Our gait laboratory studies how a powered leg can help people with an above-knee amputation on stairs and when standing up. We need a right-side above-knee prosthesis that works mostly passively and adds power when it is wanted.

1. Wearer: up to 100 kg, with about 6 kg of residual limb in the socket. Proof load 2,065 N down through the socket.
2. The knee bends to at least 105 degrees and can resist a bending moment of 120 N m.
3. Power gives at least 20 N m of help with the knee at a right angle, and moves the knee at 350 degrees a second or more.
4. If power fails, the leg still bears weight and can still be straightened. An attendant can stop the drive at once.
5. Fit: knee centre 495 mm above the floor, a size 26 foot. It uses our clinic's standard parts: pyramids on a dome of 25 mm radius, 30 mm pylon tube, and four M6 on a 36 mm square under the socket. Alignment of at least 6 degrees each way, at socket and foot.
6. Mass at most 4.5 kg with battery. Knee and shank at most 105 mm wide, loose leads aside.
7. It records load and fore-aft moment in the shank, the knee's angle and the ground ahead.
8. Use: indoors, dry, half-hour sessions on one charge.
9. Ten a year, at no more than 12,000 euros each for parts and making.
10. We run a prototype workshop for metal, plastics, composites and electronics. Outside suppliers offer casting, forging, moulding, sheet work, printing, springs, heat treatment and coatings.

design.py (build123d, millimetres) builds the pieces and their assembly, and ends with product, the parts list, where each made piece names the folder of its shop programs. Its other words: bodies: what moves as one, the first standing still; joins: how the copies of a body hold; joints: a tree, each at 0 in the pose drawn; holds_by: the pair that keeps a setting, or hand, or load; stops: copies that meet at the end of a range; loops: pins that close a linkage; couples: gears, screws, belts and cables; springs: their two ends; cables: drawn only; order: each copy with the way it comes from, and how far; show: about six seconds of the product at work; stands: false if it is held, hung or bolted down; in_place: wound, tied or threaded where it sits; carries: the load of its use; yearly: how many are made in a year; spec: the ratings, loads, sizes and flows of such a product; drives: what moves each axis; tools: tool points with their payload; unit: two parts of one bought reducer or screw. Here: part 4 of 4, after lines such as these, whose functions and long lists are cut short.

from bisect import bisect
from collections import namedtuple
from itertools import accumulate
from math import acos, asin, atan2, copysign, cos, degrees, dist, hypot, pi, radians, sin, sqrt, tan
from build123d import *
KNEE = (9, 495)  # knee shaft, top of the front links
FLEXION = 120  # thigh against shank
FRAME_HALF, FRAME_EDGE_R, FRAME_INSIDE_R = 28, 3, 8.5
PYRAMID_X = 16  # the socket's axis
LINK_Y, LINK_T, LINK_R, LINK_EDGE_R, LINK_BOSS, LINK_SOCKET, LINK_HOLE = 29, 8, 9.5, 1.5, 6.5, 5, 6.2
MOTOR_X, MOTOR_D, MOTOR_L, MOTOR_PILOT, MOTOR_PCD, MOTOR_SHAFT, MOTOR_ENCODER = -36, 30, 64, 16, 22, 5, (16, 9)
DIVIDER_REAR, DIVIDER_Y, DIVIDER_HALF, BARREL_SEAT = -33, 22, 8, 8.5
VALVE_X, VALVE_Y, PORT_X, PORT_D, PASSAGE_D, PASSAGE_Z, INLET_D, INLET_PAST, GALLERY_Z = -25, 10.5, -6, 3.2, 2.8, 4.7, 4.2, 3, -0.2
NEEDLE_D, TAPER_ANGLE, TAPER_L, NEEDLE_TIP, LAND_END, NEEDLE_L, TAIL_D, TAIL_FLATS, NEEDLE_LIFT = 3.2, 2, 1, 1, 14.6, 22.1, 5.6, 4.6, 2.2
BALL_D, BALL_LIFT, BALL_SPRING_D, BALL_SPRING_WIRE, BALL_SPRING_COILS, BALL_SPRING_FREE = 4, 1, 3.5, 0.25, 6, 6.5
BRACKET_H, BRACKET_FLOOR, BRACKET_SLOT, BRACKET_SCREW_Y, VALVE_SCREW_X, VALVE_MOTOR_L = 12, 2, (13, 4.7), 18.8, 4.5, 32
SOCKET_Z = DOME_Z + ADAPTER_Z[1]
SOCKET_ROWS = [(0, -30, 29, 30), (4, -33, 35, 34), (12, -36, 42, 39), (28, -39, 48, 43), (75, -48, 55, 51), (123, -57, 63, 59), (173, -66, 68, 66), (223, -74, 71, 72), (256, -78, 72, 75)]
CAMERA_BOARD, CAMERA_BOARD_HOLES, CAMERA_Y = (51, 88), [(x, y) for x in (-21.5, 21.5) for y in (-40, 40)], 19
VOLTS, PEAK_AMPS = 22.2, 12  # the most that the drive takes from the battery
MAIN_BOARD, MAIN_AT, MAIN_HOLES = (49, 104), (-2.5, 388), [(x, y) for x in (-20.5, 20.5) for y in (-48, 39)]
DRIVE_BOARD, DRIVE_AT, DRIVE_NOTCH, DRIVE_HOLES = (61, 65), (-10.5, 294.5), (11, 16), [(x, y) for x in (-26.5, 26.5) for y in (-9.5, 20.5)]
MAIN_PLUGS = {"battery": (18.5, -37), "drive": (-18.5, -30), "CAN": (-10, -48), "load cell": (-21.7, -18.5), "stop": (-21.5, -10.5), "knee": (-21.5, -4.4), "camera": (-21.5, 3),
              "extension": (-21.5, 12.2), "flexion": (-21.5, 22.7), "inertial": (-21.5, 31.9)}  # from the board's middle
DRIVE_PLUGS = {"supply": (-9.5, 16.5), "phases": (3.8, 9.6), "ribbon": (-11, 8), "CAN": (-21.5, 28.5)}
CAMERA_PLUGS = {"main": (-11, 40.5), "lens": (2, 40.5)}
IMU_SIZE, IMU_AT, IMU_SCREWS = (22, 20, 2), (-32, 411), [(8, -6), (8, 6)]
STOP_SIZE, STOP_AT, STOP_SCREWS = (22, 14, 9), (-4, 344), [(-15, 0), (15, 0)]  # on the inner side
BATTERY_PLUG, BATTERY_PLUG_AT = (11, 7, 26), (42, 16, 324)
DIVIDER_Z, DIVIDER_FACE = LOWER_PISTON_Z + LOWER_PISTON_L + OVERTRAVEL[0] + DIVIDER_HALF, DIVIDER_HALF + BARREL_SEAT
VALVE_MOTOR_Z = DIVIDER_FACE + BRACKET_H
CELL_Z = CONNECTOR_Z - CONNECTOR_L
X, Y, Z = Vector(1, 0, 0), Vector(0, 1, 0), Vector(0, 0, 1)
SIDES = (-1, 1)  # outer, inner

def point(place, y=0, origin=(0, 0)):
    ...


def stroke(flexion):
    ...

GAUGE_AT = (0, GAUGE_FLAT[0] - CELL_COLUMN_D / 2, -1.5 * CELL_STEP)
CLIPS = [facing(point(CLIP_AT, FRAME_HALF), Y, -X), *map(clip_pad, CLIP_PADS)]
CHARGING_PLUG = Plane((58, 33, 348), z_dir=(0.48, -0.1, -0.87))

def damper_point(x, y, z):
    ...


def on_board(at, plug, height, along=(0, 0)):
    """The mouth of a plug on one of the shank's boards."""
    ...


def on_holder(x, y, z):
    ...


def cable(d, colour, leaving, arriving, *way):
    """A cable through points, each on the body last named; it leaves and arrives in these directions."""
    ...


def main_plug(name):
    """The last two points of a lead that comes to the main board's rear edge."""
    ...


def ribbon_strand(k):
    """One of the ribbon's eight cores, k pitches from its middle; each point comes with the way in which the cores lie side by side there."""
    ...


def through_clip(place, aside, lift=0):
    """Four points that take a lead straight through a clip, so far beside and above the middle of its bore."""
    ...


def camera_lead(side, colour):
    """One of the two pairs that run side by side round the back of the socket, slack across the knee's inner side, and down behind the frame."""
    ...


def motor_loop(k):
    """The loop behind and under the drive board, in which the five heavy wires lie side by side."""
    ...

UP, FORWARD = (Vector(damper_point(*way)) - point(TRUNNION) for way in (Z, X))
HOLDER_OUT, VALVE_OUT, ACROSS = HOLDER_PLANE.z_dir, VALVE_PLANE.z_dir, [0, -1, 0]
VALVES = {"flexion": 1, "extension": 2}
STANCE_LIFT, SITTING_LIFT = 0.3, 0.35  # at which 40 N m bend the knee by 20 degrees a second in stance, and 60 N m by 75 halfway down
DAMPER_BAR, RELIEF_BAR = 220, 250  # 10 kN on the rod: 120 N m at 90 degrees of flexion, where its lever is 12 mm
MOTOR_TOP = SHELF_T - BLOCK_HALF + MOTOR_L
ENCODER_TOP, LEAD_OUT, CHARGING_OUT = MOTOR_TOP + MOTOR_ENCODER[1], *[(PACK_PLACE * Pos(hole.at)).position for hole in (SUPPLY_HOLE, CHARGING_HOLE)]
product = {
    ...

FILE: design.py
    "tools": [{"on": "Socket-1", "at": [PYRAMID_X, 0, SOCKET_Z + SOCKET_ROWS[-2][0]], "payload_kg": 6}],  # the residual limb; the body's weight is under "carries"
    # Rails: the battery gives 22.2 V and 13 A at most. Drive and valves have a fuse each on the main board, so that a fault of the drive leaves the valves their power.
    #   Drive rail, 22.2 V 12 A: a 15 A fuse and a transistor, which the stop switch or the watchdog turns off; red and black pair to the drive board.
    #   5 V 3 A from the main board's converter, behind a 2 A fuse and a diode, which the main switch enables: valve driver, buzzer, camera board. 3.3 V 0.8 A from it: controller and sensors.
    #   Reserve, 5 V: the supercapacitor, through a diode. When battery, fuse or main switch cuts the supply, the controller shuts the flexion valve and opens the extension valve on it:
    #   0.2 s and 0.5 A s, which take 0.4 V from it. The screws lock themselves, so the dead knee straightens freely and bears weight. The controller does the same at each start and reset.
    #   On the drive board: 5 V 0.5 A from a converter, and 3.3 V from it, for motor sensors and controller; 12 V 15 mA for the gate drivers.
    # Motor: the drive board's bridge, three phase wires; 4.6 A steady and 23 A for a second at most, on plugs with two 13 A contacts to a pole. Its current is measured both ways,
    # and braking is left to the damper once the rail rises to 25.2 V. Its Hall sensors and encoder: the eight-core ribbon. Main board to drive board: the CAN lead.
    # Valve motors with their encoders: the main board's two-channel driver, 1 A and a six-core lead each; each finds its zero on the needle's seat. The valves keep their power after a stop.
    # Knee encoder, inertial sensor, strain gauges and stop switch: a lead each to the main board's rear plugs. The boards' other plugs are spare, for programming and experiments.
    # The strain gauges have the only six-way JST SH plug, and the stop switch the main board's only two-way plug, so that neither lead fits another socket there.
    # Camera board: a dark red pair for its 5 V and a yellow pair for its data, on the only four-way JST SH plugs, which fit no 3.3 V socket; the white lead shifts the lens's daylight filter.
    "cables": [
        *[cable(2, colour, -Z, -Z, "shank", LEAD_OUT + Y * 1.1 * side, Vector(BATTERY_PLUG_AT) + (0, 2 * side, BATTERY_PLUG[2] / 2)) for side, colour in zip(SIDES, ("red", "black"))],
        *[cable(2, colour, -Z, -X, "shank", Vector(BATTERY_PLUG_AT) + (0, 2 * side, -BATTERY_PLUG[2] / 2), (43 + side, 5, 302 - side), (42, -14 - 2 * side, 306 + side), (34, -31, 321 + 2 * side),
                on_board(MAIN_AT, MAIN_PLUGS["battery"], 4, (13, 2.5 * side - 6)), on_board(MAIN_AT, MAIN_PLUGS["battery"], 4, (4, 2.5 * side))) for side, colour in zip(SIDES, ("red", "black"))],
        cable(3.2, "black", Y, CHARGING_PLUG.z_dir, "shank", CHARGING_OUT, CHARGING_OUT + Y * 4, (40, 41, 393), (47, 38, 370), CHARGING_PLUG.origin),
        *[cable(2, colour, -X, Y, "shank", on_board(MAIN_AT, MAIN_PLUGS["drive"], 4, (-4, -2.5 * side)), (-42, -38, 355 - 2 * side), (-60 + 2 * side, -35, 332), *motor_loop(1.5 + side / 2),
                on_board(DRIVE_AT, DRIVE_PLUGS["supply"], 21, (2.1 * side + 3, -9)), on_board(DRIVE_AT, DRIVE_PLUGS["supply"], 12, (2.1 * side, 0))) for side, colour in zip(SIDES, ("black", "red"))],
        *[cable(1.8, colour, UP, Y, "damper", damper_point(MOTOR_X - 13, 2.2 * k, MOTOR_TOP), damper_point(MOTOR_X - 20, 2.2 * k - 2, MOTOR_TOP + 8), "shank", (-68, 2.2 * k - 12, 326), *motor_loop(-k - 1),
                on_board(DRIVE_AT, DRIVE_PLUGS["phases"], 20, (4.2 * k, -7)), on_board(DRIVE_AT, DRIVE_PLUGS["phases"], 12, (4.2 * k, 0))) for k, colour in ((-1, "white"), (0, "#22307a"), (1, "red"))],
        *[ribbon_strand(k - 3.5) for k in range(8)],
        cable(1.6, "#107a70", -Z, Y, "shank", on_board(MAIN_AT, MAIN_PLUGS["CAN"], 3, (0, -3)), (-20, -44, 330), on_board(DRIVE_AT, DRIVE_PLUGS["CAN"], 13, (4, 3)), on_board(DRIVE_AT, DRIVE_PLUGS["CAN"], 6)),
        *[cable(2, colour, -FORWARD, Y, "damper", *[damper_point(VALVE_X - back, side * VALVE_Y, DIVIDER_Z + VALVE_MOTOR_Z + VALVE_MOTOR_L - down) for back, down in ((6, 3), (14, 4))], "shank",
                (-58 - 2 * side, -18 + 6 * side, 404 - 3 * side), (-44, -38, on_board(MAIN_AT, MAIN_PLUGS[valve], 0).Z - 3), *main_plug(valve)) for valve, side, colour in zip(VALVES, SIDES, ("#3a2030", "#d8a0a0"))],
        cable(1.4, "red", -X, Y, "shank", point(IMU_AT, -FRAME_HALF - 1) + (-IMU_SIZE[0] / 2, 0, 4), (-49, -34, 418), (-42, -44, 421), *main_plug("inertial")),
        cable(1.4, "#8a4a20", Z, Y, "shank", point(STOP_AT, FRAME_HALF + 4) + Z * STOP_SIZE[1] / 2, (-14, 33, 366), (-44, 26, 376), (-52, -10, 374), (-44, -38, 372), *main_plug("stop")),
        cable(1.4, "black", -X, Y, "front links", point(KNEE, LINK_Y + LINK_T + 5) - X * 8, point(KNEE, LINK_Y + LINK_T + 7) + (-16, 0, -10), "shank", (-2, 50, 455), (-2, 38, 432), *through_clip(CLIPS[0], 0, -0.8), (-42, 22, 410),
              (-47, -8, 390), (-42, -38, 381), *main_plug("knee")),
        cable(2.2, "black", -Y, Y, "shank", Vector(GAUGE_AT) + (0, -2.5, CELL_Z), Vector(GAUGE_AT) + (-7, -12, CELL_Z - 3), (-22, -27, 164), (-43, -21, 162), (-63, -12, 198), (-71, -10, 245), (-73, -8, 300),
              (-72, -22, 345), (-46, -42, 365), *main_plug("load cell")),
        *[camera_lead(side, colour) for side, colour in zip(SIDES, ("yellow", "#6a2020"))],
        cable(1.2, "white", Z, -HOLDER_OUT, "thigh", on_holder(0, CAMERA_Y + 11, 15), on_holder(0, 52, 15), on_holder(1, 62, 8), on_holder(2, 54, 2), on_holder(2, 46, 7), on_holder(*CAMERA_PLUGS["lens"], 4)),
    ],
    "show": [{"move": {"rod": stroke(15), "flexion valve": STANCE_LIFT}, "seconds": 0.6}, {"move": {"rod": 0, "extension valve": 0.5 * NEEDLE_LIFT}, "seconds": 0.6},
             {"move": {"rod": stroke(60), "flexion valve": NEEDLE_LIFT}, "seconds": 0.8}, {"move": {"rod": 0, "extension valve": NEEDLE_LIFT}, "seconds": 0.8},
             {"move": {"rod": stroke(FLEXION - 1), "flexion valve": SITTING_LIFT}, "seconds": 1.6}, {"move": {"rod": 0, "flexion valve": 0}, "seconds": 1.6}],
    "stands": False,  # it is worn
    "carries": [{"on": ["Socket-1"], "newtons": 1000}],
    "spec": {
        "grams": 3700,  # an estimate: knee unit 2.1 kg, socket 0.6, foot 0.6, adapters and harness 0.4
        "volts": VOLTS,
        "loads": [{"on": "Socket anchor-1", "newtons": 2065, "way": [0, 0, -1]}, {"joint": "knee", "newton_metres": 120}],
        "flows": [{"of": "oil", "bar": DAMPER_BAR, "in": damper_point(PORT_X, side * VALVE_Y, DIVIDER_Z - side * (DIVIDER_HALF - 1)), "out": damper_point(PORT_X, -side * VALVE_Y, DIVIDER_Z + side * (DIVIDER_HALF - 1)),
                   "open": {f"{valve} valve": NEEDLE_LIFT, f"{valve} check": BALL_LIFT}, "shut": {f"{valve} valve": 0, f"{valve} check": BALL_LIFT}, "bore": 1} for valve, side in zip(VALVES, SIDES)],
    },
}
